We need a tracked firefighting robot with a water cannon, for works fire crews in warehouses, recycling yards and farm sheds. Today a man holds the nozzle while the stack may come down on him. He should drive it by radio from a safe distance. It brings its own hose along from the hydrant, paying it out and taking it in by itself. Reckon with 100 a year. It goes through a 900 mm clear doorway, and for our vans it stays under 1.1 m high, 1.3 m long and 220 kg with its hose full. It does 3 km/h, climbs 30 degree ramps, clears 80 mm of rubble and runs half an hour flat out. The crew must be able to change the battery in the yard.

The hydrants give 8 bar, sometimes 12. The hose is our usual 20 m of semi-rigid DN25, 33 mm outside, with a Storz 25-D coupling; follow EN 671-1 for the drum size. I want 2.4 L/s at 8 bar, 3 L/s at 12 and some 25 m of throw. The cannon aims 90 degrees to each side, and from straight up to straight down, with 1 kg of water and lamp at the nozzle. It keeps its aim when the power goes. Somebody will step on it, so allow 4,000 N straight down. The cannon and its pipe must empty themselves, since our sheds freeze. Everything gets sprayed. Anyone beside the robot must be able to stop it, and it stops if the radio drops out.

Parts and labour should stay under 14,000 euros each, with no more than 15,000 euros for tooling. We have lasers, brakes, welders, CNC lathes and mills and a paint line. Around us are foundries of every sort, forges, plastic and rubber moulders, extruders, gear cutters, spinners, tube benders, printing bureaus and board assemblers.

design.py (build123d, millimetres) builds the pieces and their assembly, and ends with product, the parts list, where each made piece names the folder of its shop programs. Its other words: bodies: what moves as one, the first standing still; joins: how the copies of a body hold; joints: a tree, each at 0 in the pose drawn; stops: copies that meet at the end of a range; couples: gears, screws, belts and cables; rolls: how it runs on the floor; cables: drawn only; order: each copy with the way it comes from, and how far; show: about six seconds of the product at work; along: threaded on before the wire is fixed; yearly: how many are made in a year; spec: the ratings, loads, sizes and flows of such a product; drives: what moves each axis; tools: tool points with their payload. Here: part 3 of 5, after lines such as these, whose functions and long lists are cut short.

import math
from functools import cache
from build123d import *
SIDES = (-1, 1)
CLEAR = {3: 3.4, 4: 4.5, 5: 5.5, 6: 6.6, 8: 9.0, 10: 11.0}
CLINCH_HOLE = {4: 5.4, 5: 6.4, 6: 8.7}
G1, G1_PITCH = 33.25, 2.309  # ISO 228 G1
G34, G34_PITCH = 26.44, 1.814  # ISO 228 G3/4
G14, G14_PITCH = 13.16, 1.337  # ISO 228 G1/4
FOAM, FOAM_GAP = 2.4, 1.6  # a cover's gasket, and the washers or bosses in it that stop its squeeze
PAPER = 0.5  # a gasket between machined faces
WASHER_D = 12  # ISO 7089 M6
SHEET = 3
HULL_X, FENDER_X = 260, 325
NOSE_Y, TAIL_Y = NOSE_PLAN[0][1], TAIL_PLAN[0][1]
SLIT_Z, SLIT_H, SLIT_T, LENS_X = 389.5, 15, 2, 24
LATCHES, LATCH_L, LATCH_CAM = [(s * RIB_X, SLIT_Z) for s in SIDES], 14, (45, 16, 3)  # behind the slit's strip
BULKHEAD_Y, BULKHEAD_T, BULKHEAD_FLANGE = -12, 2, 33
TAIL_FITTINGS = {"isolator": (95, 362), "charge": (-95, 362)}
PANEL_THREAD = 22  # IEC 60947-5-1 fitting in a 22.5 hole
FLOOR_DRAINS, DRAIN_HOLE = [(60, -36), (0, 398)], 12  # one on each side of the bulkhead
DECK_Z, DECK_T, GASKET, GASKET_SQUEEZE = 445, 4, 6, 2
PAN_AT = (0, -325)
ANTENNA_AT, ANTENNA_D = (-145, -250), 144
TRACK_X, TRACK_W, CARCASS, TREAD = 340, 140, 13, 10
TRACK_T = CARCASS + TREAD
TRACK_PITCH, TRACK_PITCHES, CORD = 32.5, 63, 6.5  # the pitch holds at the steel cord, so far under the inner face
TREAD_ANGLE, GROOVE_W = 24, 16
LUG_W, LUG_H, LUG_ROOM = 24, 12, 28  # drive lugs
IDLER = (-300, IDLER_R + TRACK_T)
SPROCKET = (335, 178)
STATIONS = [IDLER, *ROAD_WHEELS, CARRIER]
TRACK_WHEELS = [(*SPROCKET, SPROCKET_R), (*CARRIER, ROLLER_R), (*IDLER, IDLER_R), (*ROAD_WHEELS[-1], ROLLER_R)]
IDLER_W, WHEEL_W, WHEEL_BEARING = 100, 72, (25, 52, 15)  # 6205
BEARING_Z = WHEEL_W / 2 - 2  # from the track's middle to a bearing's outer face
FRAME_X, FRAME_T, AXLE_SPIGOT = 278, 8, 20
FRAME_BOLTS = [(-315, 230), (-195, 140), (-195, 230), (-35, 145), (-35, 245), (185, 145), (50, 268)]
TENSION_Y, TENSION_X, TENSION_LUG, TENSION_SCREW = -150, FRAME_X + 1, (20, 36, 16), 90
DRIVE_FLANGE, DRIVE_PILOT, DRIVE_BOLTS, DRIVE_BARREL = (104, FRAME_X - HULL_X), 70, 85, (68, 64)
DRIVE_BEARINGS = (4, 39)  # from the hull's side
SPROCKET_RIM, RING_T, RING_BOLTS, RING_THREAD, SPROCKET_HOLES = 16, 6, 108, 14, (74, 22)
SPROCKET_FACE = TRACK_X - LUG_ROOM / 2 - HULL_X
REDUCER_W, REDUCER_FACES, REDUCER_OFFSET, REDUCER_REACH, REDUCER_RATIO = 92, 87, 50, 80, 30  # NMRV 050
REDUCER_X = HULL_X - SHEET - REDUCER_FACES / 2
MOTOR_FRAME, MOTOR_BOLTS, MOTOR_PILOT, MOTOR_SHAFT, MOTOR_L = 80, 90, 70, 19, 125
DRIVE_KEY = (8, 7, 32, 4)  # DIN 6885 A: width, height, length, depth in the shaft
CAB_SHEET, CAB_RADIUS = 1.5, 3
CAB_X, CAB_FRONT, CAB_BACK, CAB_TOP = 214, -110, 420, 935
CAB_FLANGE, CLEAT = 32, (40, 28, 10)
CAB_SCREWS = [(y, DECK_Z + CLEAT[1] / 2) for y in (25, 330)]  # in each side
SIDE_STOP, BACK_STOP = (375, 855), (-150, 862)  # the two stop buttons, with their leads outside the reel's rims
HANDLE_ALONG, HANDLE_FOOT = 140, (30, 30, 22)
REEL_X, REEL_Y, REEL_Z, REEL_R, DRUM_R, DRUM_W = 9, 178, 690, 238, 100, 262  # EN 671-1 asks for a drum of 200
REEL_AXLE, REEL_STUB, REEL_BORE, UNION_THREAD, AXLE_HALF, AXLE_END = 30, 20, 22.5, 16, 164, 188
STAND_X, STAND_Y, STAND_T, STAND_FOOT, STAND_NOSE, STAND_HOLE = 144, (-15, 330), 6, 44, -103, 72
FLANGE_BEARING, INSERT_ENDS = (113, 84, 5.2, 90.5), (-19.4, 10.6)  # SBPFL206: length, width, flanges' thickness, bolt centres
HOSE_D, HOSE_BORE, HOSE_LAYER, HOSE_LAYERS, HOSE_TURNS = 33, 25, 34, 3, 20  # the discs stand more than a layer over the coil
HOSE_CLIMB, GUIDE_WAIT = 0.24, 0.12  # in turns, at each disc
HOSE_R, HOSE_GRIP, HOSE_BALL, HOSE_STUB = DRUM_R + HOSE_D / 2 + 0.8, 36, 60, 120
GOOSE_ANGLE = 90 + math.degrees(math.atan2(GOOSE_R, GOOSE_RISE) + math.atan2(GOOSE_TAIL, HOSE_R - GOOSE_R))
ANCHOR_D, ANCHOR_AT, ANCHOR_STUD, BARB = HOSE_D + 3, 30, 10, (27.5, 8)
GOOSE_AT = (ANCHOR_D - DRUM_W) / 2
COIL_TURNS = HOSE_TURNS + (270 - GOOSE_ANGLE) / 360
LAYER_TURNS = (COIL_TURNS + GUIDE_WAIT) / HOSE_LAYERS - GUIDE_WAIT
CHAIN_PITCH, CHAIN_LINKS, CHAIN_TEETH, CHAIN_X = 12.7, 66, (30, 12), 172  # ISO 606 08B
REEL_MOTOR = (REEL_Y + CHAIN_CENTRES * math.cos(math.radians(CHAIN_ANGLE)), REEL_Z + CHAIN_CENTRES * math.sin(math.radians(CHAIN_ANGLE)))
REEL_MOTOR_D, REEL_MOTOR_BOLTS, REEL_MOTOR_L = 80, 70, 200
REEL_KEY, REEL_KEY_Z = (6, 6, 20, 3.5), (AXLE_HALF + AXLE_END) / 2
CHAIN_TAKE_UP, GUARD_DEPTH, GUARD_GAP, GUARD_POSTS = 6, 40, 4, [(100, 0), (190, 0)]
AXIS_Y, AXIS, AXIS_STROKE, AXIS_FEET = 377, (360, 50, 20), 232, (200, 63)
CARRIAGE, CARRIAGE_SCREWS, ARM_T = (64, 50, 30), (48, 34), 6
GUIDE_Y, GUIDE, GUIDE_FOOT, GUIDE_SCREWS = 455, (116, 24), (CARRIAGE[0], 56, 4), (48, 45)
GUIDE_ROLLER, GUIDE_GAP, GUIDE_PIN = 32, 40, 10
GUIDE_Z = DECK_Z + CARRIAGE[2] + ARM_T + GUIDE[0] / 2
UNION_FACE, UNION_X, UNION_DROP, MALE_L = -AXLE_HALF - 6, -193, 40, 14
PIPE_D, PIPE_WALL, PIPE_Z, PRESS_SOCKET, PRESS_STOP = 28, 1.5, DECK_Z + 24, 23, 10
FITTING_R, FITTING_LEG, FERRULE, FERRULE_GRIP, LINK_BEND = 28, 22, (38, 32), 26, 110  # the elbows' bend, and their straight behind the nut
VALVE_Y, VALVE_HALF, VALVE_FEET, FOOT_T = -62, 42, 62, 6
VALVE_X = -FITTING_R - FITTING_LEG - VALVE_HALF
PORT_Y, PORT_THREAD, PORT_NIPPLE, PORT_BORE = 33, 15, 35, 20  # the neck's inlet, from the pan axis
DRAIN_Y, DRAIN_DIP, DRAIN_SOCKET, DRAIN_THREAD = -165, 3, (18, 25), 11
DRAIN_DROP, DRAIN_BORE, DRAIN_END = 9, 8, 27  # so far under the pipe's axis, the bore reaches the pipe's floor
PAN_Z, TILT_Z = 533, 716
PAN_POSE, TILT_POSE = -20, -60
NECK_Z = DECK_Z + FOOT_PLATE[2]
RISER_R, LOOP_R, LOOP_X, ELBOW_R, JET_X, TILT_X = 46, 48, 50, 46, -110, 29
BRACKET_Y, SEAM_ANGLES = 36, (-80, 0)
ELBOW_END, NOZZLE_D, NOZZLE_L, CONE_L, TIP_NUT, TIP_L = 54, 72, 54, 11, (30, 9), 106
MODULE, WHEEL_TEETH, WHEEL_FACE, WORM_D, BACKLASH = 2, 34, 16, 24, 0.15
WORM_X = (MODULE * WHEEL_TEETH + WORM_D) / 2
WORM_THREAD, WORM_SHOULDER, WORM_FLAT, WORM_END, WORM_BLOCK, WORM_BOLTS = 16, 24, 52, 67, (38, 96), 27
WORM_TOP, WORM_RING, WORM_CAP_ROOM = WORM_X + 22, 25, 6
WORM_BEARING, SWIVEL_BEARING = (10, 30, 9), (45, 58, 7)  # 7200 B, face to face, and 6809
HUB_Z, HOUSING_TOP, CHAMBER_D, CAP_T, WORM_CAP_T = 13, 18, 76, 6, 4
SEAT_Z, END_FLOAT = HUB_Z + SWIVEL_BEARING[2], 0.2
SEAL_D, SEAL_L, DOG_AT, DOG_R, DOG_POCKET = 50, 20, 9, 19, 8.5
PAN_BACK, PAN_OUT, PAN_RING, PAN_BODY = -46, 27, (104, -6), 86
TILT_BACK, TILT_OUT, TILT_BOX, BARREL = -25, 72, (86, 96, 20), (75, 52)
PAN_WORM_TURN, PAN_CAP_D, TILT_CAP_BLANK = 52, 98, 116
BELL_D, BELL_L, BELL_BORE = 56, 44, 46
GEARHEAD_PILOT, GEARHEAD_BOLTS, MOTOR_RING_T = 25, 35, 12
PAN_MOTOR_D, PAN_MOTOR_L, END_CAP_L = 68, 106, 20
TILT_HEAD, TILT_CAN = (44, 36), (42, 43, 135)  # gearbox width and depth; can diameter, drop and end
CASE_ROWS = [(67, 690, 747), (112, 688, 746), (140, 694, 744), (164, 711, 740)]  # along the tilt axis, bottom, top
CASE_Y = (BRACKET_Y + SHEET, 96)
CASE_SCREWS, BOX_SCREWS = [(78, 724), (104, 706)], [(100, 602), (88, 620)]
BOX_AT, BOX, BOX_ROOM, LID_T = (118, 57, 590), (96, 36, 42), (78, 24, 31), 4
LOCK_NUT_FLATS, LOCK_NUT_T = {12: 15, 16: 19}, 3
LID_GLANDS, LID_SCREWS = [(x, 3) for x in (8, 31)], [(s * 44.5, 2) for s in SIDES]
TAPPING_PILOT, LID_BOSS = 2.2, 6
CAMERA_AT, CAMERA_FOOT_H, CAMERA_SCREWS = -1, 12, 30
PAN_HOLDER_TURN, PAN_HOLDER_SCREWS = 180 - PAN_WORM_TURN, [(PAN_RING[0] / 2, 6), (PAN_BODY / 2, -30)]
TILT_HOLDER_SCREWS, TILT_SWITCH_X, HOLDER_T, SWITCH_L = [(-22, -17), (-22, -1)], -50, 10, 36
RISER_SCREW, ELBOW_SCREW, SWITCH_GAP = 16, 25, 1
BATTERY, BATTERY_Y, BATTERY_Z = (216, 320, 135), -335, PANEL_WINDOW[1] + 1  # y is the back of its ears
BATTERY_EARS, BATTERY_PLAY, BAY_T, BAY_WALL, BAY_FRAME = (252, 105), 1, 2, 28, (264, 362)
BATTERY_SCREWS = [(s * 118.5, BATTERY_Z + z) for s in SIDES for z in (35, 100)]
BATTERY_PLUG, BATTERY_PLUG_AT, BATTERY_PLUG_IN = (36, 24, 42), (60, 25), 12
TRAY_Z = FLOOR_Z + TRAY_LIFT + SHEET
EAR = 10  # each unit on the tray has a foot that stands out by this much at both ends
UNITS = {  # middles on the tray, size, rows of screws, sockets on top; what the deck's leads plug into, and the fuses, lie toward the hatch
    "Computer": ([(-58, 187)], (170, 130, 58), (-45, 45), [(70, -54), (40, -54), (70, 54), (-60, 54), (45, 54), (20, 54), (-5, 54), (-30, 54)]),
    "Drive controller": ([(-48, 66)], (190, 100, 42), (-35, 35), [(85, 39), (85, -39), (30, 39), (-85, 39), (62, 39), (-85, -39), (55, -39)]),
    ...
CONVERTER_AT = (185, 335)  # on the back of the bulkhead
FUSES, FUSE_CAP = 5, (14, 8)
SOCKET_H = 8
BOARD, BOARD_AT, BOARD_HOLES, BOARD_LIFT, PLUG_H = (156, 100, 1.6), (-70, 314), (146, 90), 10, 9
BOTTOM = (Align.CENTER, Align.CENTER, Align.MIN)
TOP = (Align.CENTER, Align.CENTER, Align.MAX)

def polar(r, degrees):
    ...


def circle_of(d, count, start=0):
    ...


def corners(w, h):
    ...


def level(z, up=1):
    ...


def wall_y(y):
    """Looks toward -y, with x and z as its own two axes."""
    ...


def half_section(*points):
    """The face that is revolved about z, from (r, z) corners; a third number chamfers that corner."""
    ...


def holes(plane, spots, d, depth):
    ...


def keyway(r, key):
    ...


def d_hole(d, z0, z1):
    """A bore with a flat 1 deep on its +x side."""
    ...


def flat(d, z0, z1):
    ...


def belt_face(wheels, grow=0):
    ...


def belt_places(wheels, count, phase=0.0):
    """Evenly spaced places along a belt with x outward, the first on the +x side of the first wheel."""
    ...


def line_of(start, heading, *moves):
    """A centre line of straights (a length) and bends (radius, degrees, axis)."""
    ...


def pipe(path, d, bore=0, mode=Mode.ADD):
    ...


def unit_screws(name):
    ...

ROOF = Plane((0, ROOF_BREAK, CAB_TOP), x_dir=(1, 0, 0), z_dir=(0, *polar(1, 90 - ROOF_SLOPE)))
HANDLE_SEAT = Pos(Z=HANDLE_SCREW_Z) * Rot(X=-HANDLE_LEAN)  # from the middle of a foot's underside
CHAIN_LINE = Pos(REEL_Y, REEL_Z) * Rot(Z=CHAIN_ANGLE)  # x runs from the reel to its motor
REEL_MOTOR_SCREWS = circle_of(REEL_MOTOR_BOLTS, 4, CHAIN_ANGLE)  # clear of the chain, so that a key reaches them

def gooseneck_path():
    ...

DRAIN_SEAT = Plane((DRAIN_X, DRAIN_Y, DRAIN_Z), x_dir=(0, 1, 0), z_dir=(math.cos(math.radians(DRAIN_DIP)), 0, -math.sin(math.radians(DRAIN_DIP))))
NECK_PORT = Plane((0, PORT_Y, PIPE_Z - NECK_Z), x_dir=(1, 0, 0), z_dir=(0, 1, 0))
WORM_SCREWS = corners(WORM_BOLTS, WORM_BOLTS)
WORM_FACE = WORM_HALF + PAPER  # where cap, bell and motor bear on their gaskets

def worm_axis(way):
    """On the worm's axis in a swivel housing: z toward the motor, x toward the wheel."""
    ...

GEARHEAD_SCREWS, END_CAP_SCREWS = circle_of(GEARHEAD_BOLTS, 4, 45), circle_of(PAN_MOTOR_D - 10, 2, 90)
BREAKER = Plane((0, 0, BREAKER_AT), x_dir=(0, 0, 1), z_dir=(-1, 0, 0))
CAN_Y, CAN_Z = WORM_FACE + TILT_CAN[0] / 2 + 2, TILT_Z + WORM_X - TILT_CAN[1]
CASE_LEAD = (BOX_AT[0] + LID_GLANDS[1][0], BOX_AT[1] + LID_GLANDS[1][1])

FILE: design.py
def make_motor_case():
    """Shields the sealed tilt motor's can and lead from heat and blows; it drains through the lead's hole."""
    front, back = CASE_Y
    with BuildPart() as case:
        for x, low, high in CASE_ROWS:
            with BuildSketch(Plane.YZ.offset(x)), Locations(((front + back) / 2, (low + high) / 2)):
                RectangleRounded(back - front, high - low, 9)
        loft(ruled=True)
        fillet(case.faces().sort_by(Axis.X)[-1].edges(), 4)
        with Locations(Plane((155, front - 3, 733), z_dir=(0, 1, 0))):
            Cone(8, 12, 22, align=BOTTOM)
        holes(Plane.YZ.offset(TILT_CAN[2] + 3), [(CAN_Y, CAN_Z)], TILT_CAN[0] + 1.5, 80)
        holes(Plane.YZ.offset(152), [(CAN_Y - 6, CAN_Z + 4)], 26, 20)
        holes(level(CAN_Z), [CASE_LEAD], 8, 35)
        holes(wall_y(front), CASE_SCREWS, TAPPING_PILOT, 7.5)
    return case.part


ROOM_Y = BOX[1] / 2 - 3 - BOX_ROOM[1] / 2
TRUNK_SEAT = Plane((-BOX[0] / 2, ROOM_Y, BOX[2] / 2), x_dir=(0, 1, 0), z_dir=(-1, 0, 0))


def box_room():
    with BuildSketch() as room, Locations((0, ROOM_Y)):
        RectangleRounded(*BOX_ROOM[:2], 3)
    return room.sketch


def make_junction_box():
    with BuildPart() as box:
        with BuildSketch():
            RectangleRounded(*BOX[:2], 5)
        extrude(amount=BOX[2])
        fillet(box.faces().sort_by(Axis.Z)[0].edges(), 4)
        extrude(level(BOX[2]) * box_room(), -BOX_ROOM[2], mode=Mode.SUBTRACT)
        holes(TRUNK_SEAT, [(0, 0)], 16.5, 12)
        with BuildSketch(TRUNK_SEAT.offset(-LID_T)):  # keeps the gland's nut from turning
            RegularPolygon(LOCK_NUT_FLATS[16] / 2 + 0.3, 6, major_radius=False)
        extrude(amount=-8, mode=Mode.SUBTRACT)
        holes(wall_y(-BOX[1] / 2), [(x - BOX_AT[0], z - BOX_AT[2]) for x, z in BOX_SCREWS], TAPPING_PILOT, 7.5)
        holes(level(BOX[2]), LID_SCREWS, TAPPING_PILOT, 9)
        holes(level(BOX[2] - BOX_ROOM[2]), [(4, ROOM_Y)], TAPPING_PILOT, 9.7)
    return box.part


def make_junction_lid():
    with BuildPart() as lid:
        with BuildSketch(), Locations((1.5, 1)):
            RectangleRounded(BOX[0] + 3, BOX[1] + 1, 5)
        extrude(amount=LID_T)
        with Locations(*LID_SCREWS):
            Cylinder(LID_BOSS / 2, FOAM_GAP, align=TOP)
        holes(level(LID_T), LID_GLANDS, 12.5, LID_T)
        holes(level(LID_T), LID_SCREWS, CLEAR[3], LID_T + FOAM_GAP)
    return lid.part


def make_lid_gasket():
    with BuildPart() as gasket:
        with BuildSketch():
            RectangleRounded(*BOX[:2], 5)
            with Locations(*((x + math.copysign(5, x), y) for x, y in LID_SCREWS)):
                SlotCenterToCenter(10, LID_BOSS + 0.4, mode=Mode.SUBTRACT)
        extrude(amount=FOAM)
        extrude(box_room(), FOAM, mode=Mode.SUBTRACT)
    return gasket.part


# Bought units


def make_track():
    """Endless corded rubber band: staggered chevron grooves outside, a row of drive lugs inside."""
    slant = math.tan(math.radians(TREAD_ANGLE))
    pitches = lambda phase: [place * Pos(-CORD) for place in belt_places([(y, z, r + CORD) for y, z, r in TRACK_WHEELS], TRACK_PITCHES, phase)]
    lug = Solid.extrude(Face(Wire.make_polygon([(3, -8.5), (3, 8.5), (-LUG_H, 3.5), (-LUG_H, -3.5)])), (0, 0, LUG_W))
    with BuildPart() as track:
        extrude(belt_face(TRACK_WHEELS, TRACK_T), TRACK_W / 2, both=True)
        fillet(track.edges().filter_by(Axis.Z, reverse=True), 12)
        extrude(belt_face(TRACK_WHEELS), TRACK_W, both=True, mode=Mode.SUBTRACT)
        grooves = []
        for side in SIDES:
            outline = [(CARCASS, (z - 38) * slant + k * w / 2, side * z) for z, w, k in ((5, GROOVE_W - 5, -1), (5, GROOVE_W - 5, 1), (TRACK_W / 2 + 1, GROOVE_W + 1, 1), (TRACK_W / 2 + 1, GROOVE_W + 1, -1))]
            cutter = Solid.extrude(Face(Wire.make_polygon(outline)), (2 * TREAD, 0, 0))
            grooves += [place * cutter for place in pitches(side / 4)]
        add(grooves, mode=Mode.SUBTRACT, clean=False)
        add([place * Pos(Z=-LUG_W / 2) * lug for place in pitches(0)], clean=False)
    return track.part


def rod(d, z0, z1, mode=Mode.ADD, plane=Plane.XY):
    with Locations(plane.offset(z0)):
        Cylinder(d / 2, z1 - z0, align=BOTTOM, mode=mode)


def hexagon(flats, z0, z1, mode=Mode.ADD):
    with BuildSketch(level(z0)) as shape:
        RegularPolygon(flats / 2, 6, major_radius=False)
    extrude(shape.sketch, z1 - z0, mode=mode)


REDUCER_INPUT = Plane((0, REDUCER_OFFSET, 0), x_dir=(0, 1, 0), z_dir=(-1, 0, 0))  # z runs forward, to the motor
MOTOR_SCREWS = circle_of(MOTOR_BOLTS, 4, 45)


def make_reducer_case():
    half = REDUCER_W / 2
    with BuildPart() as case:
        with BuildSketch(), Locations((0, 12)):
            RectangleRounded(120, 144, 14)
        extrude(amount=half - 4, both=True)
        rod(100, -REDUCER_FACES / 2, REDUCER_FACES / 2)
        rod(DRIVE_PILOT, -half, half)
        rod(62, 50, REDUCER_REACH - 12, plane=REDUCER_INPUT)
        with BuildSketch(REDUCER_INPUT.offset(REDUCER_REACH)):
            RectangleRounded(MOTOR_FRAME, MOTOR_FRAME, 5)
        extrude(amount=-12)
        rod(40.2, -half, half, Mode.SUBTRACT)
        rod(76, -11, 11, Mode.SUBTRACT)
        rod(26.2, -41, REDUCER_REACH, Mode.SUBTRACT, REDUCER_INPUT)
        rod(MOTOR_PILOT + 0.05, REDUCER_REACH - 3.5, REDUCER_REACH, Mode.SUBTRACT, REDUCER_INPUT)
        rod(36.2, 29.95, 42.05, Mode.SUBTRACT, REDUCER_INPUT)
        for side in SIDES:
            holes(level(side * REDUCER_FACES / 2, side), circle_of(DRIVE_BOLTS, 4, 45), 8, 12)
        holes(REDUCER_INPUT.offset(REDUCER_REACH), MOTOR_SCREWS, 5, 12)
    return case.part


def make_reducer_output():
    with BuildPart() as output:
        rod(40, -REDUCER_W / 2, REDUCER_W / 2)
        rod(75, -10.5, 10.5)
        rod(WHEEL_BEARING[0], -REDUCER_W, REDUCER_W, Mode.SUBTRACT)
        keyway(WHEEL_BEARING[0] / 2, DRIVE_KEY)
    return output.part


def make_reducer_input():
    with BuildPart() as quill:
        rod(26, -40.5, REDUCER_REACH - 4)
        rod(36, 30, 42)
        d_hole(MOTOR_SHAFT, REDUCER_REACH - 37, REDUCER_REACH)
    return quill.part


MOTOR_LEAD_Z, ENCODER_LEAD_Z = 35, MOTOR_L + 54


def make_drive_motor():
    """z = 0 is the flange; brake and encoder follow on its tail."""
    with BuildPart() as motor:
        with BuildSketch():
            RectangleRounded(MOTOR_FRAME, MOTOR_FRAME, 5)
        extrude(amount=9)
        with BuildSketch():
            RegularPolygon(MOTOR_FRAME / 2, 8, major_radius=False, rotation=22.5)
        extrude(amount=MOTOR_L)
        rod(MOTOR_PILOT, -3, 0)
        rod(76, MOTOR_L, MOTOR_L + 40)
        rod(58, MOTOR_L + 40, MOTOR_L + 68)
        rod(18, 0, MOTOR_FRAME / 2 + SOCKET_H, plane=Plane.YZ.shift_origin((0, 0, MOTOR_LEAD_Z)))
        rod(14, 0, 29 + SOCKET_H, plane=Plane.YZ.shift_origin((0, 0, ENCODER_LEAD_Z)))
        rod(MOTOR_SHAFT + 0.1, -3, 10.1, Mode.SUBTRACT)
        rod(50.2, 10, MOTOR_L - 15, Mode.SUBTRACT)
        holes(level(9), MOTOR_SCREWS, CLEAR[5], 9)
    return motor.part


def make_drive_rotor():
    with BuildPart() as rotor:
        rod(MOTOR_SHAFT - 0.02, -35, 11)
        rod(50, 10.1, MOTOR_L - 15.1)
        flat(MOTOR_SHAFT, -35, -3)
    return rotor.part


def output_shaft(d, z0, z1, flat_from, flat_to):
    with BuildPart() as shaft:
        rod(d - 0.02, z0, z1)
        flat(d, flat_from, flat_to)
    return shaft.part


PAN_LEAD = Plane((0, 0, 92), z_dir=(0, 1, 0))


def make_pan_motor():
    """Planetary gearhead and motor; z = 0 is the gearhead's face."""
    with BuildPart() as motor:
        revolve(half_section((0, 0), (PAN_MOTOR_D / 2, 0, 2), (PAN_MOTOR_D / 2, PAN_MOTOR_L), (22, PAN_MOTOR_L), (22, PAN_MOTOR_L + END_CAP_L - 4), (0, PAN_MOTOR_L + END_CAP_L - 4)), Axis.Z)
        rod(GEARHEAD_PILOT - 0.04, -2, 0)
        rod(12, 0, PAN_MOTOR_D / 2 + 5, plane=PAN_LEAD)
        rod(10.05, -2, 8, Mode.SUBTRACT)
        holes(level(0, -1), GEARHEAD_SCREWS, 4, 10)
        holes(level(PAN_MOTOR_L), END_CAP_SCREWS, 3, 9)
    return motor.part


def make_pan_motor_shaft():
    return output_shaft(10, -23, 7.9, -23, -12)


def make_coupling():
    with BuildPart() as coupling:
        rod(20, 0, 22)
        d_hole(10.02, 0, 10)
        d_hole(10.02, 12, 22)
    return coupling.part


def make_band_clamp():
    with BuildPart() as clamp:
        rod(PAN_MOTOR_D + 3, 0, 15)
        with Locations((PAN_MOTOR_D / 2 + 2, 0, 7.5)):
            Box(8, 22, 11)
        rod(PAN_MOTOR_D, 0, 15, Mode.SUBTRACT)
    return clamp.part


def make_tilt_motor():
    """Right-angle gearmotor, drawn on the turret: its hollow output takes the worm, and its can lies along the tilt axis."""
    (wide, deep), (can, drop, end), axis = TILT_HEAD, TILT_CAN, Plane((TILT_X, WORM_FACE, TILT_Z + WORM_X), x_dir=(1, 0, 0), z_dir=(0, 1, 0))
    with BuildPart() as motor:
        with BuildSketch(axis), Locations((0, drop / 2)):
            RectangleRounded(wide, wide + drop, 8)
        extrude(amount=deep)
        rod(can, TILT_X - wide / 2 + 4, end, plane=Plane.YZ.shift_origin((0, CAN_Y, CAN_Z)))
        rod(18.1, 0, deep - 8, Mode.SUBTRACT, axis)
        holes(axis.offset(deep), WORM_SCREWS, CLEAR[4], deep)
    return motor.part


def make_tilt_motor_output():
    with BuildPart() as output:
        rod(18, WORM_FLAT - WORM_FACE + 0.5, TILT_HEAD[1] - 8.1)
        d_hole(10.02, 0, WORM_END - WORM_FACE + 1)
    return output.part


def make_flame_camera():
    """Looks along -y; z = 0 is its socket."""
    with BuildPart() as camera:
        with BuildSketch(), Locations((-10, 0)):
            RectangleRounded(54, 62, 22)
        extrude(amount=51)
        fillet(camera.faces().sort_by(Axis.Z)[-1].edges(), 15)
        fillet(camera.faces().sort_by(Axis.Z)[0].edges(), 4)
        holes(level(0, -1), [(0, 0)], 12, 14)
        holes(wall_y(-34), [(-16, 20)], 20, 14)
        holes(wall_y(-34), [(4, 14)], 6, 8)
    return camera.part


def make_camera_lens():
    return ring(20, 0, 8)


def make_switch():
    """Inductive, M8 x 1; it senses at z = 0."""
    with BuildPart() as switch:
        rod(8, -SWITCH_L, 0)
    return switch.part


def make_nipple():
    with BuildPart() as nipple:
        rod(6, -6, 16)
        hexagon(9, 0, 9)
        with Locations((0, 0, 19)):
            Sphere(3.6)
    return nipple.part


def make_terminal_strip():
    with BuildPart() as block:
        Box(44, 16, 4, align=BOTTOM)
        with Locations((-13.5, 0, 0), (13.5, 0, 0)):
            Box(17, 16, 13, align=BOTTOM)
        holes(level(4), [(0, 0)], 4, 4)
    return block.part


def make_antenna():
    r = ANTENNA_D / 2
    with BuildPart() as antenna:
        revolve(half_section((0, -14), (8, -14), (8, 0), (r, 0, 3), (r, 16, 3), (r - 22, 26), (12, 30), (10, 36), (0, 36)), Axis.Z)
    return antenna.part

def fitting(thread, length, *head):
    """Something that is held in a panel by a nut: z = 0 is the panel's face."""
    with BuildPart() as part:
        revolve(half_section((0, -length), (thread / 2, -length), (thread / 2, 0), *head, (0, head[-1][1])), Axis.Z)
    return part.part


FITTING_L = 45


def make_stop_button():
    return fitting(PANEL_THREAD, FITTING_L, (15, 0), (15, 10), (9, 10), (9, 16), (20, 18), (20, 24), (13, 30))


def make_isolator():
    with BuildPart() as isolator:
        add(fitting(PANEL_THREAD, FITTING_L, (24, 0), (24, 12, 2)))
        with Locations((0, 0, 12)):
            Box(44, 10, 16, align=BOTTOM)
    return isolator.part


def make_charge_socket():
    return fitting(PANEL_THREAD, FITTING_L, (16, 0), (16, 4), (13, 4), (13, 18, 2))


def make_buzzer():
    return fitting(16, 28, (10.5, 0), (10.5, 3, 1), (7, 3), (7, 1.5))


def make_front_camera():
    """Screws into the panel frame from behind, up to the slit strip, and is locked by a nut."""
    return fitting(12, 30, (4.2, 0), (4.2, 2.5))


LATCH_TURN, LATCH_LUG = 90, 30


def latch_sector(r, angle, z0, z1, mode=Mode.ADD):
    revolve(half_section((0, z0), (r, z0), (r, z1), (0, z1)), Axis.Z, angle, mode=mode)


def make_panel_latch():
    """Screws into the panel frame from behind, and is locked by a nut; z = 0 is the frame's face."""
    with BuildPart() as latch:
        rod(12, -LATCH_L, 0)
        rod(15, -LATCH_L, 4 - LATCH_L)
        rod(7.1, -LATCH_L, 0, Mode.SUBTRACT)
        latch_sector(5.6, LATCH_TURN + LATCH_LUG, -LATCH_L, 3.1 - LATCH_L, Mode.SUBTRACT)
    return latch.part


def make_latch_cam():
    reach, wide, t = LATCH_CAM
    with BuildPart() as cam:
        with BuildSketch(level(-LATCH_L - t)), Locations((0, (wide / 2 - reach) / 2)):
            SlotOverall(reach + wide / 2, wide, rotation=90)
        extrude(amount=t - 0.05)
        rod(7, -LATCH_L - t, 0.05)
        rod(8.4, 0.05, SLIT_T)
        latch_sector(5.5, LATCH_LUG, -LATCH_L - t, 3 - LATCH_L)
        hexagon(4, -3, SLIT_T, Mode.SUBTRACT)
    return cam.part


BATTERY_FACE = wall_y(-SHEET)


def make_battery():
    """A slide-in pack with ears, a handle and a socket in front; y = 0 is the back of its ears."""
    (wide, long, high), grip = BATTERY, (12, 90, (0, 0, 1))
    with BuildPart() as battery:
        with Locations((0, long / 2 - SHEET)):
            Box(wide, long, high, align=BOTTOM)
        fillet(battery.edges(), 5)
        with BuildSketch(BATTERY_FACE), Locations((0, high / 2)):
            RectangleRounded(*BATTERY_EARS, 4)
        extrude(amount=-SHEET)
        pipe(line_of((-55, -SHEET, 0.65 * high), (0, -1, 0), 20, grip, 86, grip, 20), 10)
        holes(BATTERY_FACE, [(x, z - BATTERY_Z) for x, z in BATTERY_SCREWS], CLEAR[6] + 0.5, SHEET)
        with BuildSketch(BATTERY_FACE), Locations(BATTERY_PLUG_AT):
            RectangleRounded(*BATTERY_PLUG[:2], 6)
        extrude(amount=-BATTERY_PLUG_IN, mode=Mode.SUBTRACT)
    return battery.part


def make_battery_plug():
    with BuildPart() as plug:
        with BuildSketch():
            RectangleRounded(*BATTERY_PLUG[:2], 6)
        extrude(amount=BATTERY_PLUG[2])
    return plug.part


def make_unit(name):
    """A boxed electrical unit, with its foot, sockets and, on the large ones, cooling ribs."""
    _, (x, y, z), _, sockets = UNITS[name]
    with BuildPart() as unit:
        Box(x + 2 * EAR, y, SHEET, align=BOTTOM)
        Box(x, y, z, align=BOTTOM)
        if x > 150:
            with Locations((0, 0, z)), GridLocations(12, 0, int(x / 12) - 1, 1):
                Box(7, y - 44, 8, align=TOP, mode=Mode.SUBTRACT)
        with Locations(level(z)), Locations(*sockets):
            Cylinder(7, SOCKET_H, align=BOTTOM)
        if name == "Fuse box":
            with Locations(Plane((0, y / 2, z * 0.6), x_dir=(1, 0, 0), z_dir=(0, 1, 0))), GridLocations(x / FUSES, 0, FUSES, 1):
                Cylinder(FUSE_CAP[0] / 2, FUSE_CAP[1], align=BOTTOM)
        holes(level(SHEET), unit_screws(name), CLEAR[4], SHEET)
    return unit.part


def lock_nut(d):
    with BuildPart() as nut:
        hexagon(LOCK_NUT_FLATS[d], 0, LOCK_NUT_T)
        rod(d, 0, LOCK_NUT_T, Mode.SUBTRACT)
    return nut.part


def make_floor_drain():
    """Lets water out, and none in; z = 0 is the floor's upper face."""
    r = DRAIN_HOLE / 2
    with BuildPart() as drain:
        revolve(half_section((r - 2, 1), (r + 2, 1), (r + 2, 0), (r, 0), (r, -SHEET), (r + 1.5, -SHEET), (1.5, -16), (0, -16), (0, -14), (r - 2, -SHEET)), Axis.Z)  # a cone for the bill
    return drain.part


def make_drain_socket():
    """Milled to fit the pipe from the side; z = 0 is its outer end. A bore as wide as the valve's leads from the thread to the pipe's floor."""
    d, length = DRAIN_SOCKET
    with BuildPart() as boss:
        rod(d, 0, length)
        rod(G14, 0, DRAIN_THREAD, Mode.SUBTRACT)
        rod(DRAIN_BORE, 0, length, Mode.SUBTRACT)
        rod(PIPE_D + 0.2, -d, d, Mode.SUBTRACT, Plane((0, -DRAIN_DROP, DRAIN_END), z_dir=(1, 0, 0)))
    return boss.part


def make_drain_valve():
    """Shut, as under pressure; z = 0 is the socket's outer end."""
    with BuildPart() as valve:
        rod(G14, 0, 10)
        hexagon(17, -8, 0)
        rod(15, -34, -8)
        rod(8, -6, 10, Mode.SUBTRACT)
        rod(8, -34, -16, Mode.SUBTRACT)
    return valve.part


def make_frame_bolt():
    with BuildPart() as bolt:
        rod(8, -30, 0)
        rod(17.9, 0, 1.6)
        hexagon(13, 0, 8.1)
    return bolt.part


def make_guard_post():
    with BuildPart() as pillar:
        rod(5, -7, 0)
        hexagon(8, 0, GUARD_DEPTH)
        holes(level(GUARD_DEPTH), [(0, 0)], 5, 11)
    return pillar.part


def make_flange_bearing():
    """Two pressings round the insert; z = 0 is the stand's inner face."""
    length, width, t, bolts = FLANGE_BEARING
    with BuildPart() as housing:
        extrude(belt_face([(bolts / 2, 0, (length - bolts) / 2), (0, 0, width / 2), (-bolts / 2, 0, (length - bolts) / 2), (0, 0, width / 2)]), t)
        rod(STAND_HOLE - 3, t / 2 - 9.5, t / 2 + 9.5)
        rod(40.1, -20, 20, Mode.SUBTRACT)
        rod(48.1, t / 2 - 5.5, t / 2 + 5.5, Mode.SUBTRACT)
        holes(level(t), [(k * bolts / 2, 0) for k in SIDES], CLEAR[10], t)
    return housing.part


INSERT_SET = Plane((0, 20, INSERT_ENDS[0] + 5), z_dir=(0, 1, 0))


def make_bearing_insert():
    middle = FLANGE_BEARING[2] / 2
    with BuildPart() as insert:
        rod(40, *INSERT_ENDS)
        rod(48, middle - 5.45, middle + 5.45)
        rod(REEL_AXLE, *INSERT_ENDS, Mode.SUBTRACT)
        holes(INSERT_SET, [(0, 0)], 5, 10)
    return insert.part


CHAIN_WHEELS = [(*at, teeth * CHAIN_PITCH / math.tau) for at, teeth in zip(((REEL_Y, REEL_Z), REEL_MOTOR), CHAIN_TEETH)]
CHAIN_SET = 10  # from the chain to each hub's set screw


def chain_wheel(k, hub):
    r = CHAIN_WHEELS[k][2]
    rod(2 * r + 7, -3.5, 3.5)
    with BuildSketch() as gaps, PolarLocations(0, CHAIN_TEETH[k]):
        add(belt_face([(r, 0, 4.3), (r + 7, 0, 7.4)]))
    extrude(gaps.sketch, 4, both=True, mode=Mode.SUBTRACT)
    rod(hub, -7, 16)
    holes(Plane((-hub / 2, 0, CHAIN_SET), z_dir=(-1, 0, 0)), [(0, 0)], 6, hub / 2)


def make_reel_chain_wheel():
    with BuildPart() as wheel:
        chain_wheel(0, 40)
        rod(REEL_STUB + 0.03, -7, 16, Mode.SUBTRACT)
        keyway(REEL_STUB / 2, REEL_KEY)
    return wheel.part


def make_motor_chain_wheel():
    with BuildPart() as wheel:
        chain_wheel(1, 32)
        d_hole(12.02, -7, 16)
    return wheel.part


def make_chain():
    # Two bands for the link plates
    with BuildPart() as chain:
        for side in SIDES:
            extrude(Pos(Z=side * 4) * (belt_face(CHAIN_WHEELS, 5) - belt_face(CHAIN_WHEELS, -5)), 1.8, dir=(0, 0, side))
        with Locations(*belt_places(CHAIN_WHEELS, CHAIN_LINKS)):
            Cylinder(4.25, 9)
    return chain.part


REEL_LEAD = Plane((0, 0, 19 - REEL_MOTOR_L), z_dir=(*polar(1, -30), 0))


def make_reel_motor():
    """Planetary gearhead, motor and encoder; z = 0 is the stand's inner face."""
    with BuildPart() as motor:
        rod(REEL_MOTOR_D, -55, 0)
        rod(REEL_MOTOR_D - 4, 35 - REEL_MOTOR_L, -55)
        rod(58, -REEL_MOTOR_L, 35 - REEL_MOTOR_L)
        rod(14, 0, 29 + SOCKET_H, plane=REEL_LEAD)
        rod(25, 0, 2.5)
        rod(12.05, -20, 3, Mode.SUBTRACT)
        holes(level(0), REEL_MOTOR_SCREWS, 5, 12)
    return motor.part


def make_reel_motor_shaft():
    return output_shaft(12, -19.9, AXLE_END - STAND_X, AXLE_HALF - STAND_X - 1, AXLE_END - STAND_X)


@cache
def hose_path():
    """The layers on the drum, from the gooseneck's tail to the underside. The guide steps aside for the clamps in the first turn, and waits at each disc while the hose climbs."""
    tail, ease = gooseneck_path(), lambda f: 0.5 - 0.5 * math.cos(math.pi * min(max(f, 0), 1))
    start, heading = tail @ 1 + Vector(0, 0, GOOSE_AT), tail % 1
    points, steps = [start], int(20 * COIL_TURNS)
    for turn in (COIL_TURNS * (k + 1) / steps for k in range(steps)):
        layer, laid = divmod(turn, LAYER_TURNS + GUIDE_WAIT)
        across, aside = min(laid / LAYER_TURNS, 1), (ANCHOR_D - HOSE_D) * ease(turn / 0.8) * (layer == 0)
        r = HOSE_R + HOSE_LAYER * sum(ease((turn - n * (LAYER_TURNS + GUIDE_WAIT) + GUIDE_WAIT / 2) / HOSE_CLIMB + 0.5) for n in range(1, HOSE_LAYERS))
        points.append(Vector(*polar(r, GOOSE_ANGLE + 360 * turn), (-1) ** layer * GOOSE_AT * (1 - 2 * across) + aside * (1 - across)))
    line, count = Edge.make_spline(points), 5 * HOSE_TURNS
    knots = [(start, heading), *((line @ (k / count), line % (k / count)) for k in range(1, count + 1))]
    arcs = [Edge.make_line(start - heading * HOSE_GRIP, start)]
    for (p, u), (q, v) in zip(knots, knots[1:]):
        along, spread = (q - p).dot(u + v), 2 - 2 * u.dot(v)
        middle = (p + q + (u - v) * ((math.sqrt(along**2 + spread * (q - p).dot(q - p)) - along) / spread)) / 2
        arcs += [first := Edge.make_tangent_arc(p, u, middle), Edge.make_tangent_arc(middle, first % 1, q)]
    return arcs


def make_hose():
    # Wound up, and turning with the reel as one body; its free span to the guide is among the cables
    (grip, *coil), bore = hose_path(), HOSE_BORE / 2 - 0.2
    start, tail = (Plane(grip @ at, z_dir=grip % at) for at in (0, 1))
    waterway = RegularPolygon(bore - 0.2, 8)  # beyond the gooseneck
    mouth, end = start * (Circle(HOSE_D / 2) - Circle(bore)).face(), tail * (Circle(HOSE_D / 2) - waterway).face()
    skin = [mouth, *(Face.extrude(rim, grip @ 1 - grip @ 0) for rim in mouth.edges()), tail * (Circle(bore) - waterway).face()]
    for run in coil:
        axis, angle = Axis(run.arc_center, (run @ 0 - run.arc_center).cross(run % 0)), math.degrees(run.length / run.radius)
        skin += [Face.revolve(rim, angle, axis) for rim in end.edges()]
        end = end.rotate(axis, angle)
    return Solid(Shell([*skin, end]))


def make_hose_end():
    """The end that stays outside the guide; z = 0 is the coupling's shoulder."""
    with BuildPart() as hose:
        rod(HOSE_D, -HOSE_STUB, 0)
        rod(HOSE_BORE - 0.4, -HOSE_STUB, 0, Mode.SUBTRACT)
    return hose.part


def make_hose_stop():
    """Too large for the guide, so that the coupling isn't wound in."""
    with BuildPart() as ball:
        Sphere(HOSE_BALL / 2)  # one body for its two halves and their screws
        rod(HOSE_D - 0.6, -HOSE_BALL, HOSE_BALL, Mode.SUBTRACT)
    return ball.part


def make_hose_anchor():
    """A second clamp on the gooseneck, whose stud takes the hose's pull into the disc."""
    with BuildPart() as clamp:
        rod(ANCHOR_D - 0.2, -5, 5)
        rod(10, 10, ANCHOR_D / 2, plane=Plane.YZ)
        rod(6, 10, ANCHOR_D / 2 + ANCHOR_STUD, plane=Plane.YZ)
        rod(HOSE_D - 0.4, -5, 5, Mode.SUBTRACT)  # without its screw
    return clamp.part


def make_hose_coupling():
    """Storz 25-D; z = 0 is the hose's end."""
    with BuildPart() as coupling:
        revolve(half_section((10, -HOSE_GRIP), (HOSE_BORE / 2, -HOSE_GRIP, 1), (HOSE_BORE / 2, 0), (18, 0), (18, 4), (26, 4, 2), (26, 24, 2), (10, 24)), Axis.Z)
        with Locations(level(24)), PolarLocations(17.5, 2):
            Box(4, 12, 8, align=BOTTOM)
    return coupling.part


def make_hose_clamp():
    # A band without its worm screw
    with BuildPart() as clamp:
        rod(HOSE_D + 2, -5, 5)
        rod(HOSE_D - 0.4, -5, 5, Mode.SUBTRACT)
    return clamp.part


SERVO_AT, SERVO_D, SERVO_L, BELT_CASE = (-57, 21), 40, 110, (20, 44)


def make_guide_axis():
    """A lead screw in a closed profile, with its servo folded forward behind a belt case; z = 0 is the deck."""
    long, wide, high = AXIS
    slot, end = AXIS_STROKE + CARRIAGE[0], -long / 2
    with BuildPart() as axis:
        Box(long, wide, high, align=BOTTOM)
        with GridLocations(AXIS_FEET[0], 0, 2, 1):
            Box(24, AXIS_FEET[1] + 12, FOOT_T, align=BOTTOM)
        with Locations((end, wide / 2)):
            Box(BELT_CASE[0], wide / 2 - SERVO_AT[0] + BELT_CASE[1] / 2, BELT_CASE[1], align=(Align.MIN, Align.MAX, Align.MIN))
        rod(SERVO_D, end, end + BELT_CASE[0] + SERVO_L, plane=Plane.YZ.shift_origin((0, *SERVO_AT)))
        with Locations((0, 0, 4)):  # without the strip that covers the slot
            Box(slot, 36.1, 11.1, align=BOTTOM, mode=Mode.SUBTRACT)
            Box(slot, 24.1, high, align=BOTTOM, mode=Mode.SUBTRACT)
        holes(level(FOOT_T), corners(*AXIS_FEET), CLEAR[6], FOOT_T)
    return axis.part


def make_guide_carriage():
    long, wide, top = CARRIAGE
    with BuildPart() as carriage:
        for across, low, high in ((36, 4.05, 15.05), (24, 15.05, top), (wide, AXIS[2] + 0.5, top)):
            with Locations((0, 0, low)):
                Box(long, across, high - low, align=BOTTOM)
        holes(level(top), corners(*CARRIAGE_SCREWS), 5, 8)
    return carriage.part


GUIDE_PINS = [Rot(Z=90 * k) * Pos(0, (GUIDE_GAP + GUIDE_ROLLER) / 2) * Rot(Y=90) for k in range(4)]


def make_hose_guide():
    """The frame of the four rollers, with their pins; the hose runs along z, and its foot is on -y."""
    side, thick = GUIDE
    with BuildPart() as guide:
        with BuildSketch():
            RectangleRounded(side, side, 8)
            for turn in (0, 90):
                Rectangle(GUIDE_GAP, GUIDE_GAP + 2 * GUIDE_ROLLER + 2, turn, mode=Mode.SUBTRACT)
        extrude(amount=thick / 2, both=True)
        with BuildSketch(wall_y(-side / 2)):
            RectangleRounded(*GUIDE_FOOT[:2], 4)
        extrude(amount=-GUIDE_FOOT[2])
        with Locations(*GUIDE_PINS):
            Cylinder(GUIDE_PIN / 2, GUIDE_GAP)
        holes(wall_y(-side / 2), corners(*GUIDE_SCREWS), CLEAR[5], GUIDE_FOOT[2])
    return guide.part


def make_guide_roller():
    with BuildPart() as roller:
        Cylinder(GUIDE_ROLLER / 2, GUIDE_GAP - 0.4)
        chamfer(roller.edges().filter_by(GeomType.CIRCLE), 1)
        Cylinder(GUIDE_PIN / 2 + 0.05, GUIDE_GAP, mode=Mode.SUBTRACT)
    return roller.part


UNION_OUTLET = Plane((0, 0, UNION_X), z_dir=(-1, 0, 0))


def make_union_body():
    with BuildPart() as union:
        rod(44, UNION_X - 23, UNION_FACE - 0.5)
        rod(38, 0, UNION_DROP, plane=UNION_OUTLET)
        rod(G1, UNION_DROP, UNION_DROP + MALE_L, plane=UNION_OUTLET)
        rod(24.06, UNION_X - 14, UNION_FACE, Mode.SUBTRACT)
        rod(30.06, UNION_FACE - 8.05, UNION_FACE - 3.95, Mode.SUBTRACT)
        rod(20, 0, UNION_DROP + MALE_L, Mode.SUBTRACT, UNION_OUTLET)
    return union.part


def make_union_rotor():
    with BuildPart() as rotor:
        rod(24, UNION_FACE - 12, UNION_FACE + 20)
        rod(30, UNION_FACE - 8, UNION_FACE - 4)
        hexagon(30, UNION_FACE, UNION_FACE + 6)
        rod(18, UNION_FACE - 12, UNION_FACE + 20, Mode.SUBTRACT)
    return rotor.part


VALVE_STEM, VALVE_BASE = Plane.XZ, wall_y(PIPE_Z - DECK_Z - FOOT_T)


def make_valve_body():
    """Ball valve with its actuator toward -y and its foot toward +y; G1 male at both ends."""
    with BuildPart() as valve:
        rod(46, MALE_L - VALVE_HALF, VALVE_HALF - MALE_L)
        rod(G1, -VALVE_HALF, VALVE_HALF)
        rod(26, 0, 34, plane=VALVE_STEM)
        with BuildSketch(VALVE_STEM.offset(34)):
            RectangleRounded(48, 76, 8)
        extrude(amount=66)
        with BuildSketch(VALVE_BASE):
            RectangleRounded(VALVE_FEET + 14, 30, 5)
        extrude(amount=-FOOT_T)
        Sphere(19.05, rotation=(90, 0, 20), mode=Mode.SUBTRACT)
        rod(23, -VALVE_HALF, VALVE_HALF, Mode.SUBTRACT)
        rod(10.06, 0, 45, Mode.SUBTRACT, VALVE_STEM)
        holes(VALVE_BASE, [(k * VALVE_FEET / 2, 0) for k in SIDES], CLEAR[6], FOOT_T)
    return valve.part


NUT_ENDS, FITTING_BORE = (-6, 11), 24
FITTING_END = Plane((FITTING_R, 0, -FITTING_LEG - FITTING_R), z_dir=(1, 0, 0))


def loose_nut():
    """G1, on a flat seal at z = 0, so that the fitting comes off without being turned."""
    hexagon(38, *NUT_ENDS)
    rod(G1, 0, NUT_ENDS[1], Mode.SUBTRACT)
    rod(FITTING_BORE, NUT_ENDS[0], 0, Mode.SUBTRACT)


def nut_with_elbow():
    loose_nut()
    pipe(line_of((0, 0, NUT_ENDS[0]), (0, 0, -1), FITTING_LEG + NUT_ENDS[0], (FITTING_R, 90, (0, -1, 0))), PIPE_D + 2, FITTING_BORE)


def make_press_union():
    with BuildPart() as union:
        rod(35, -PRESS_STOP - PRESS_SOCKET, 0)
        loose_nut()
        rod(FITTING_BORE, -PRESS_STOP, 0, Mode.SUBTRACT)
        rod(PIPE_D, -PRESS_STOP - PRESS_SOCKET, -PRESS_STOP, Mode.SUBTRACT)
    return union.part


def make_press_elbow():
    with BuildPart() as elbow:
        nut_with_elbow()
        rod(35, 0, PRESS_SOCKET, plane=FITTING_END)
        rod(PIPE_D, 0, PRESS_SOCKET, Mode.SUBTRACT, FITTING_END)
    return elbow.part


def make_link_nut():
    with BuildPart() as end:
        loose_nut()
        rod(FERRULE[0], NUT_ENDS[0] - FERRULE[1], NUT_ENDS[0])
        rod(FITTING_BORE, NUT_ENDS[0] - FERRULE[1], 0, Mode.SUBTRACT)
        rod(HOSE_D, NUT_ENDS[0] - FERRULE[1], NUT_ENDS[0] - FERRULE[1] + FERRULE_GRIP, Mode.SUBTRACT)
    return end.part


def make_link_elbow():
    with BuildPart() as end:
        nut_with_elbow()
        rod(FERRULE[0], 0, FERRULE[1], plane=FITTING_END)
        rod(FITTING_BORE, 0, FERRULE[1], Mode.SUBTRACT, FITTING_END)
        rod(HOSE_D, FERRULE[1] - FERRULE_GRIP, FERRULE[1], Mode.SUBTRACT, FITTING_END)
    return end.part


def make_link_hose():
    """From the union forward and down to the valve, so that the union carries no pipe and follows the reel's run-out and sway."""
    y, z = REEL_Y - UNION_DROP - MALE_L + NUT_ENDS[0] - FERRULE[1] + FERRULE_GRIP, PIPE_Z + FITTING_R + FERRULE[1] - FERRULE_GRIP
    with BuildPart() as hose:
        pipe(line_of((REEL_X + UNION_X, y, REEL_Z), (0, -1, 0), y - VALVE_Y - LINK_BEND, (LINK_BEND, 90, (1, 0, 0)), REEL_Z - LINK_BEND - z), HOSE_D, HOSE_BORE)
    return hose.part


def make_valve_ball():
    with BuildPart() as ball:
        Sphere(19, rotation=(90, 0, 20))
        rod(10, 0, 44.9, plane=VALVE_STEM)
        rod(23, -20, 20, Mode.SUBTRACT, Plane.YZ)
    return ball.part


def make_port_nipple():
    """G3/4 into the neck, and G1 with a flat face for the union; z = 0 is the neck's flat."""
    collar = PORT_NIPPLE - MALE_L
    with BuildPart() as nipple:
        rod(G34, 3 - PORT_THREAD, collar)
        hexagon(36, collar - 8, collar)
        rod(G1, collar, PORT_NIPPLE)
        rod(PORT_BORE, 3 - PORT_THREAD, PORT_NIPPLE, Mode.SUBTRACT)
    return nipple.part


# Standard parts


def ring(outer, bore, length):
    with BuildPart() as part:
        rod(outer, 0, length)
        if bore:
            rod(bore, 0, length, Mode.SUBTRACT)
    return part.part


def bearing_rings(bore, outer, width, balls=0):
    split = bore + max(0.32 * (outer - bore), 5.1)
    with BuildPart() as inside:
        rod(split, 0, width)
        rod(split + balls, 0.25 * width, 0.75 * width)  # a band for the balls
        rod(bore, 0, width, Mode.SUBTRACT)
    with BuildPart() as outside:
        rod(outer, 0, width)
        rod(split + 0.1, 0, width, Mode.SUBTRACT)
        rod(split + balls + 0.1, 0.25 * width - 0.05, 0.75 * width + 0.05, Mode.SUBTRACT)
    return inside.part, outside.part


def parallel_key(key):
    """Lies along z, with its underside on x = 0."""
    with BuildPart() as part:
        with BuildSketch(Plane.YZ):
            SlotOverall(key[2], key[0], rotation=90)
        extrude(amount=key[1])
    return part.part


FLATS = {3: 5.5, 4: 7, 5: 8, 6: 10, 8: 13, 10: 16, 12: 18, 16: 24, 22: 30}
CAP_HEAD = {3: 5.5, 4: 7, 5: 8.5, 6: 10, 8: 13}
BUTTON_HEAD = {3: 5.7, 4: 7.6, 5: 9.5, 6: 10.5, 8: 14}
NUT_HEIGHT = {"ISO7040": {6: 7, 10: 11.4}, "ISO4035": {8: 4, 10: 5, 12: 6, 16: 8}, "NUT": {22: 5}}


@cache
def standard(name):
    kind, size = name.split()[:2]
    d, length = (*map(float, size.lstrip("M").split("x")), 0)[:2]
    with BuildPart() as part:
        if kind in NUT_HEIGHT:
            hexagon(FLATS[d], 0, NUT_HEIGHT[kind][d])
            rod(d, 0, 12, Mode.SUBTRACT)
        elif kind == "ORING":
            Torus((d + length) / 2, length / 2)
        elif kind == "CLINCH":
            rod(CLINCH_HOLE[d], -0.9, 0)
            rod(CLINCH_HOLE[d] + 2.4, 0, 4 if d > 5 else 2)
            rod(d, -1, 4, Mode.SUBTRACT)
        elif kind == "ISO7089":
            rod(WASHER_D, 0, FOAM_GAP)
            rod(d + 0.4, 0, FOAM_GAP, Mode.SUBTRACT)
        elif kind == "STANDOFF":
            rod({3: 4.2, 6: 8.7}[d], 0, length)
            rod(d, 0, length, Mode.SUBTRACT)
        elif kind == "GLAND":
            revolve(half_section((d / 2 - 2.5, -8), (d / 2, -8), (d / 2, 0), (d / 2 + 2.4, 0), (d / 2 + 2.4, d + 4), (d / 2, d + 9), (d / 2 - 2.5, d + 9)), Axis.Z)
        else:
            rod(d, -length, 0)
            top = {"ISO4762": d, "ISO7380": 0.55 * d, "TAPPING": 2.4}.get(kind, 0)
            if kind == "ISO4017":
                hexagon(FLATS[d], 0, 0.64 * d)
            elif kind == "ISO4762":
                rod(CAP_HEAD[d], 0, top)
            elif kind == "ISO10642":
                revolve(half_section((0, -1.12 * d), (1.12 * d, 0), (0, 0)), Axis.Z)
            elif top:
                r = BUTTON_HEAD.get(d, 5.5) / 2
                revolve(half_section((0, 0), (r, 0), (r, 0.2 * top), (0.8 * r, 0.65 * top), (0.45 * r, top), (0, top)), Axis.Z)
            if kind != "ISO4017":
                hexagon(0.5 * d, top - 0.4 * d, top, Mode.SUBTRACT)
    return part.part


# Places


def facing(point, way, x=None):
    return Location(Plane(point, x_dir=x, z_dir=way))


def outward(side, x, y=0, z=0):
    return facing((side * x, y, z), (side, 0, 0), (0, 1, 0))


def on(place, spots, z=0, up=1):
    return [place * Pos(*tuple(spot)[:2], z) * Rot(X=90 - 90 * up) for spot in spots]


def each(places, spots=((0, 0),), z=0, up=1):
    return [there for place in places for there in on(place, spots, z, up)]


def way_of(place, x=0, y=0, z=1):
    return tuple(round(v, 5) for v in (place * Pos(x, y, z)).position - place.position)


def point_of(place, x=0, y=0, z=0):
    return tuple(round(v, 3) for v in (place * Pos(x, y, z)).position)


WORLD = Location()
FRONT, REAR, UP, DOWN, RIGHT, LEFT = (0, -1, 0), (0, 1, 0), (0, 0, 1), (0, 0, -1), (1, 0, 0), (-1, 0, 0)
UPRIGHT = wall_y(0).location  # z runs forward from y = 0
TAIL_PLACES = on(UPRIGHT, TAIL_FITTINGS.values(), -TAIL_Y, -1)
LATCH_PLACES = on(UPRIGHT, LATCHES, -NOSE_Y - SHEET)
PACK = Pos(0, BATTERY_Y, BATTERY_Z)
PACK_PLUG = PACK * BATTERY_FACE.location * Pos(*BATTERY_PLUG_AT, -BATTERY_PLUG_IN)
UNIT_PLACES = {name: on(WORLD, middles, TRAY_Z) or on(UPRIGHT, [CONVERTER_AT], -BULKHEAD_Y, -1) for name, (middles, *_) in UNITS.items()}
CLEATS = [outward(s, CAB_X - CAB_SHEET - CLEAT[2], *at) for s in SIDES for at in CAB_SCREWS]

STATION_PLACES = [outward(s, TRACK_X, *at) for s in SIDES for at in STATIONS]
IDLER_PLACES, ROLLER_PLACES = STATION_PLACES[:: len(STATIONS)], [p for k, p in enumerate(STATION_PLACES) if k % len(STATIONS)]
LUG_PLACES = [outward(s, TENSION_X, TENSION_Y, IDLER[1]) for s in SIDES]
TENSION_LINES = [p * facing((0, 0, 0), RIGHT, UP) for p in LUG_PLACES]
FRAME_SEALS = each([outward(s, HULL_X - SHEET, *at) for s in SIDES for at in FRAME_BOLTS], up=-1)
DRIVES = [outward(s, HULL_X, *SPROCKET) for s in SIDES]
REDUCERS = [outward(1, s * REDUCER_X, *SPROCKET) for s in SIDES]
ROTORS = [p * REDUCER_INPUT.offset(REDUCER_REACH).location for p in REDUCERS]
MOTORS = [p * Rot(Z=90 * s) for s, p in zip(SIDES, ROTORS)]
WHEEL_BEARINGS = [p * Pos(Z=z) for p in STATION_PLACES for z in (-BEARING_Z, BEARING_Z - WHEEL_BEARING[2])]
AXLE_BEARINGS = [p * Pos(Z=z) for p in DRIVES for z in DRIVE_BEARINGS]
WASHERS = [*each(ROLLER_PLACES, z=FRAME_X - TRACK_X, up=-1), *each(ROLLER_PLACES, z=BEARING_Z), *each(DRIVES, z=SPROCKET_FACE + LUG_ROOM + SPROCKET_RIM), *each(IDLER_PLACES, z=BEARING_Z)]

BASE = Pos(*PAN_AT, DECK_Z)
TURRET = Pos(*PAN_AT) * Rot(Z=PAN_POSE)
ELBOW = TURRET * Pos(Z=TILT_Z) * Rot(X=90 - TILT_POSE)
NOZZLE = ELBOW * Pos(JET_X, 0, ELBOW_END)
TIP = NOZZLE * Pos(Z=NOZZLE_L + CONE_L)
SPRAY = TIP * BREAKER.location
PAN, TILT = SWIVELS = Pos(*PAN_AT, PAN_Z) * Rot(Z=PAN_WORM_TURN), TURRET * facing((TILT_X, 0, TILT_Z), LEFT, UP)
SPINDLE_TURNS, SPINDLE_OUTS = (PAN_POSE + 90 - PAN_WORM_TURN, TILT_POSE - 90), (PAN_OUT, TILT_OUT)
SPINDLES = [p * Rot(Z=turn) for p, turn in zip(SWIVELS, SPINDLE_TURNS)]
WORM_LINES = [p * worm_axis(way).location for p, way in zip(SWIVELS, SIDES)]
WORMS = [p * Rot(Z=-way * WHEEL_TEETH * turn) for p, way, turn in zip(WORM_LINES, SIDES, SPINDLE_TURNS)]
SWIVEL_BEARINGS = [p * Pos(Z=z) for p in SWIVELS for z in (-SEAT_Z, HUB_Z)]
WORM_BEARINGS = [p * Pos(Z=z) for p in WORM_LINES for z in (-WORM_SHOULDER - WORM_BEARING[2], WORM_SHOULDER)]
WORM_CAPS = each(WORM_LINES, z=-WORM_FACE, up=-1)
WORM_WASHERS = each(WORMS, z=-WORM_SHOULDER - WORM_BEARING[2], up=-1)
BELL = WORM_LINES[0] * Pos(Z=WORM_FACE)
PAN_MOTOR = BELL * Pos(Z=BELL_L)
ENCODER_CAP = PAN_MOTOR * Pos(Z=PAN_MOTOR_L + PAPER)
PAN_HOLDER = PAN * Rot(Z=PAN_HOLDER_TURN)
SWITCHES = [PAN_HOLDER * facing((DOG_R + RISER_SCREW + SWITCH_GAP, 0, PAN_OUT + DOG_AT), LEFT, REAR), TILT * Pos(TILT_SWITCH_X, 0, TILT_OUT + DOG_AT - CAP_HEAD[8] / 2 - SWITCH_GAP) * Rot(Z=90)]
CAMERA_FOOT = TILT * facing((WORM_TOP, 0, CAMERA_AT), RIGHT, DOWN)
CAMERA = CAMERA_FOOT * Pos(Z=CAMERA_FOOT_H)
BRACKET = TURRET * wall_y(BRACKET_Y + SHEET).location
JUNCTION = TURRET * Pos(*BOX_AT)
LID = JUNCTION * Pos(Z=BOX[2] + FOAM_GAP)
STRIP = JUNCTION * Pos(4, ROOM_Y, BOX[2] - BOX_ROOM[2])

REEL, CHAIN = outward(1, REEL_X, REEL_Y, REEL_Z), outward(1, REEL_X + CHAIN_X)
REEL_BEARINGS = [facing((REEL_X + s * STAND_X, REEL_Y, REEL_Z), (-s, 0, 0), (0, -s, 0)) for s in SIDES]
BEARING_BOLTS = [(k * FLANGE_BEARING[3] / 2, 0) for k in SIDES]
PINION_ROLLER = min((p.position - Vector(REEL_MOTOR) for p in belt_places(CHAIN_WHEELS, CHAIN_LINKS)), key=lambda v: v.length)
PINION_TURN = math.degrees(math.atan2(PINION_ROLLER.Y, PINION_ROLLER.X))
CHAIN_HUBS = [CHAIN * Pos(REEL_Y, REEL_Z), CHAIN * Pos(*REEL_MOTOR) * Rot(Z=PINION_TURN)]
REEL_DRIVE, GUARD = outward(1, REEL_X + STAND_X, *REEL_MOTOR), outward(1, REEL_X + STAND_X + STAND_T) * CHAIN_LINE
GOOSENECK = REEL * Pos(Z=GOOSE_AT)
DISC_TURN = GOOSE_ANGLE - math.degrees(math.atan2(ANCHOR_AT, HOSE_R))
VALVE = facing((VALVE_X, VALVE_Y, PIPE_Z), LEFT, REAR)
PORT = Pos(*PAN_AT, NECK_Z) * NECK_PORT.location
WOUND_END = REEL * facing(hose_path()[-1] @ 1, hose_path()[-1] % 1)
GUIDE_X = WOUND_END.position.X
SLED = Pos(GUIDE_X, AXIS_Y, DECK_Z)
ARM = SLED * Pos(Z=CARRIAGE[2])
FAIRLEAD = facing((GUIDE_X, GUIDE_Y, GUIDE_Z), FRONT, RIGHT)
ROLLERS = [FAIRLEAD * pin for pin in GUIDE_PINS]
HOSE_STOP = facing((GUIDE_X, GUIDE_Y + math.sqrt((HOSE_BALL + GUIDE_ROLLER) ** 2 - (GUIDE_GAP + GUIDE_ROLLER) ** 2) / 2, GUIDE_Z), REAR)
HOSE_END = HOSE_STOP * Pos(Z=HOSE_STUB - 45)
GOOSE_END = GOOSENECK * facing(gooseneck_path() @ 1, gooseneck_path() % 1, DOWN)
ANCHOR = GOOSE_END * Pos(Z=-ANCHOR_AT)
DRAIN = Pos(Z=PIPE_Z) * DRAIN_SEAT.offset(DRAIN_END).location * Rot(X=180)
STOPS = [outward(1, CAB_X, *SIDE_STOP), *on(UPRIGHT, [BACK_STOP], -CAB_BACK - CAB_SHEET, -1)]
HANDLE = ROOF.location * Pos(0, HANDLE_ALONG) * HANDLE_SEAT
BOARD_Z = TRAY_Z - SHEET + BOARD_LIFT
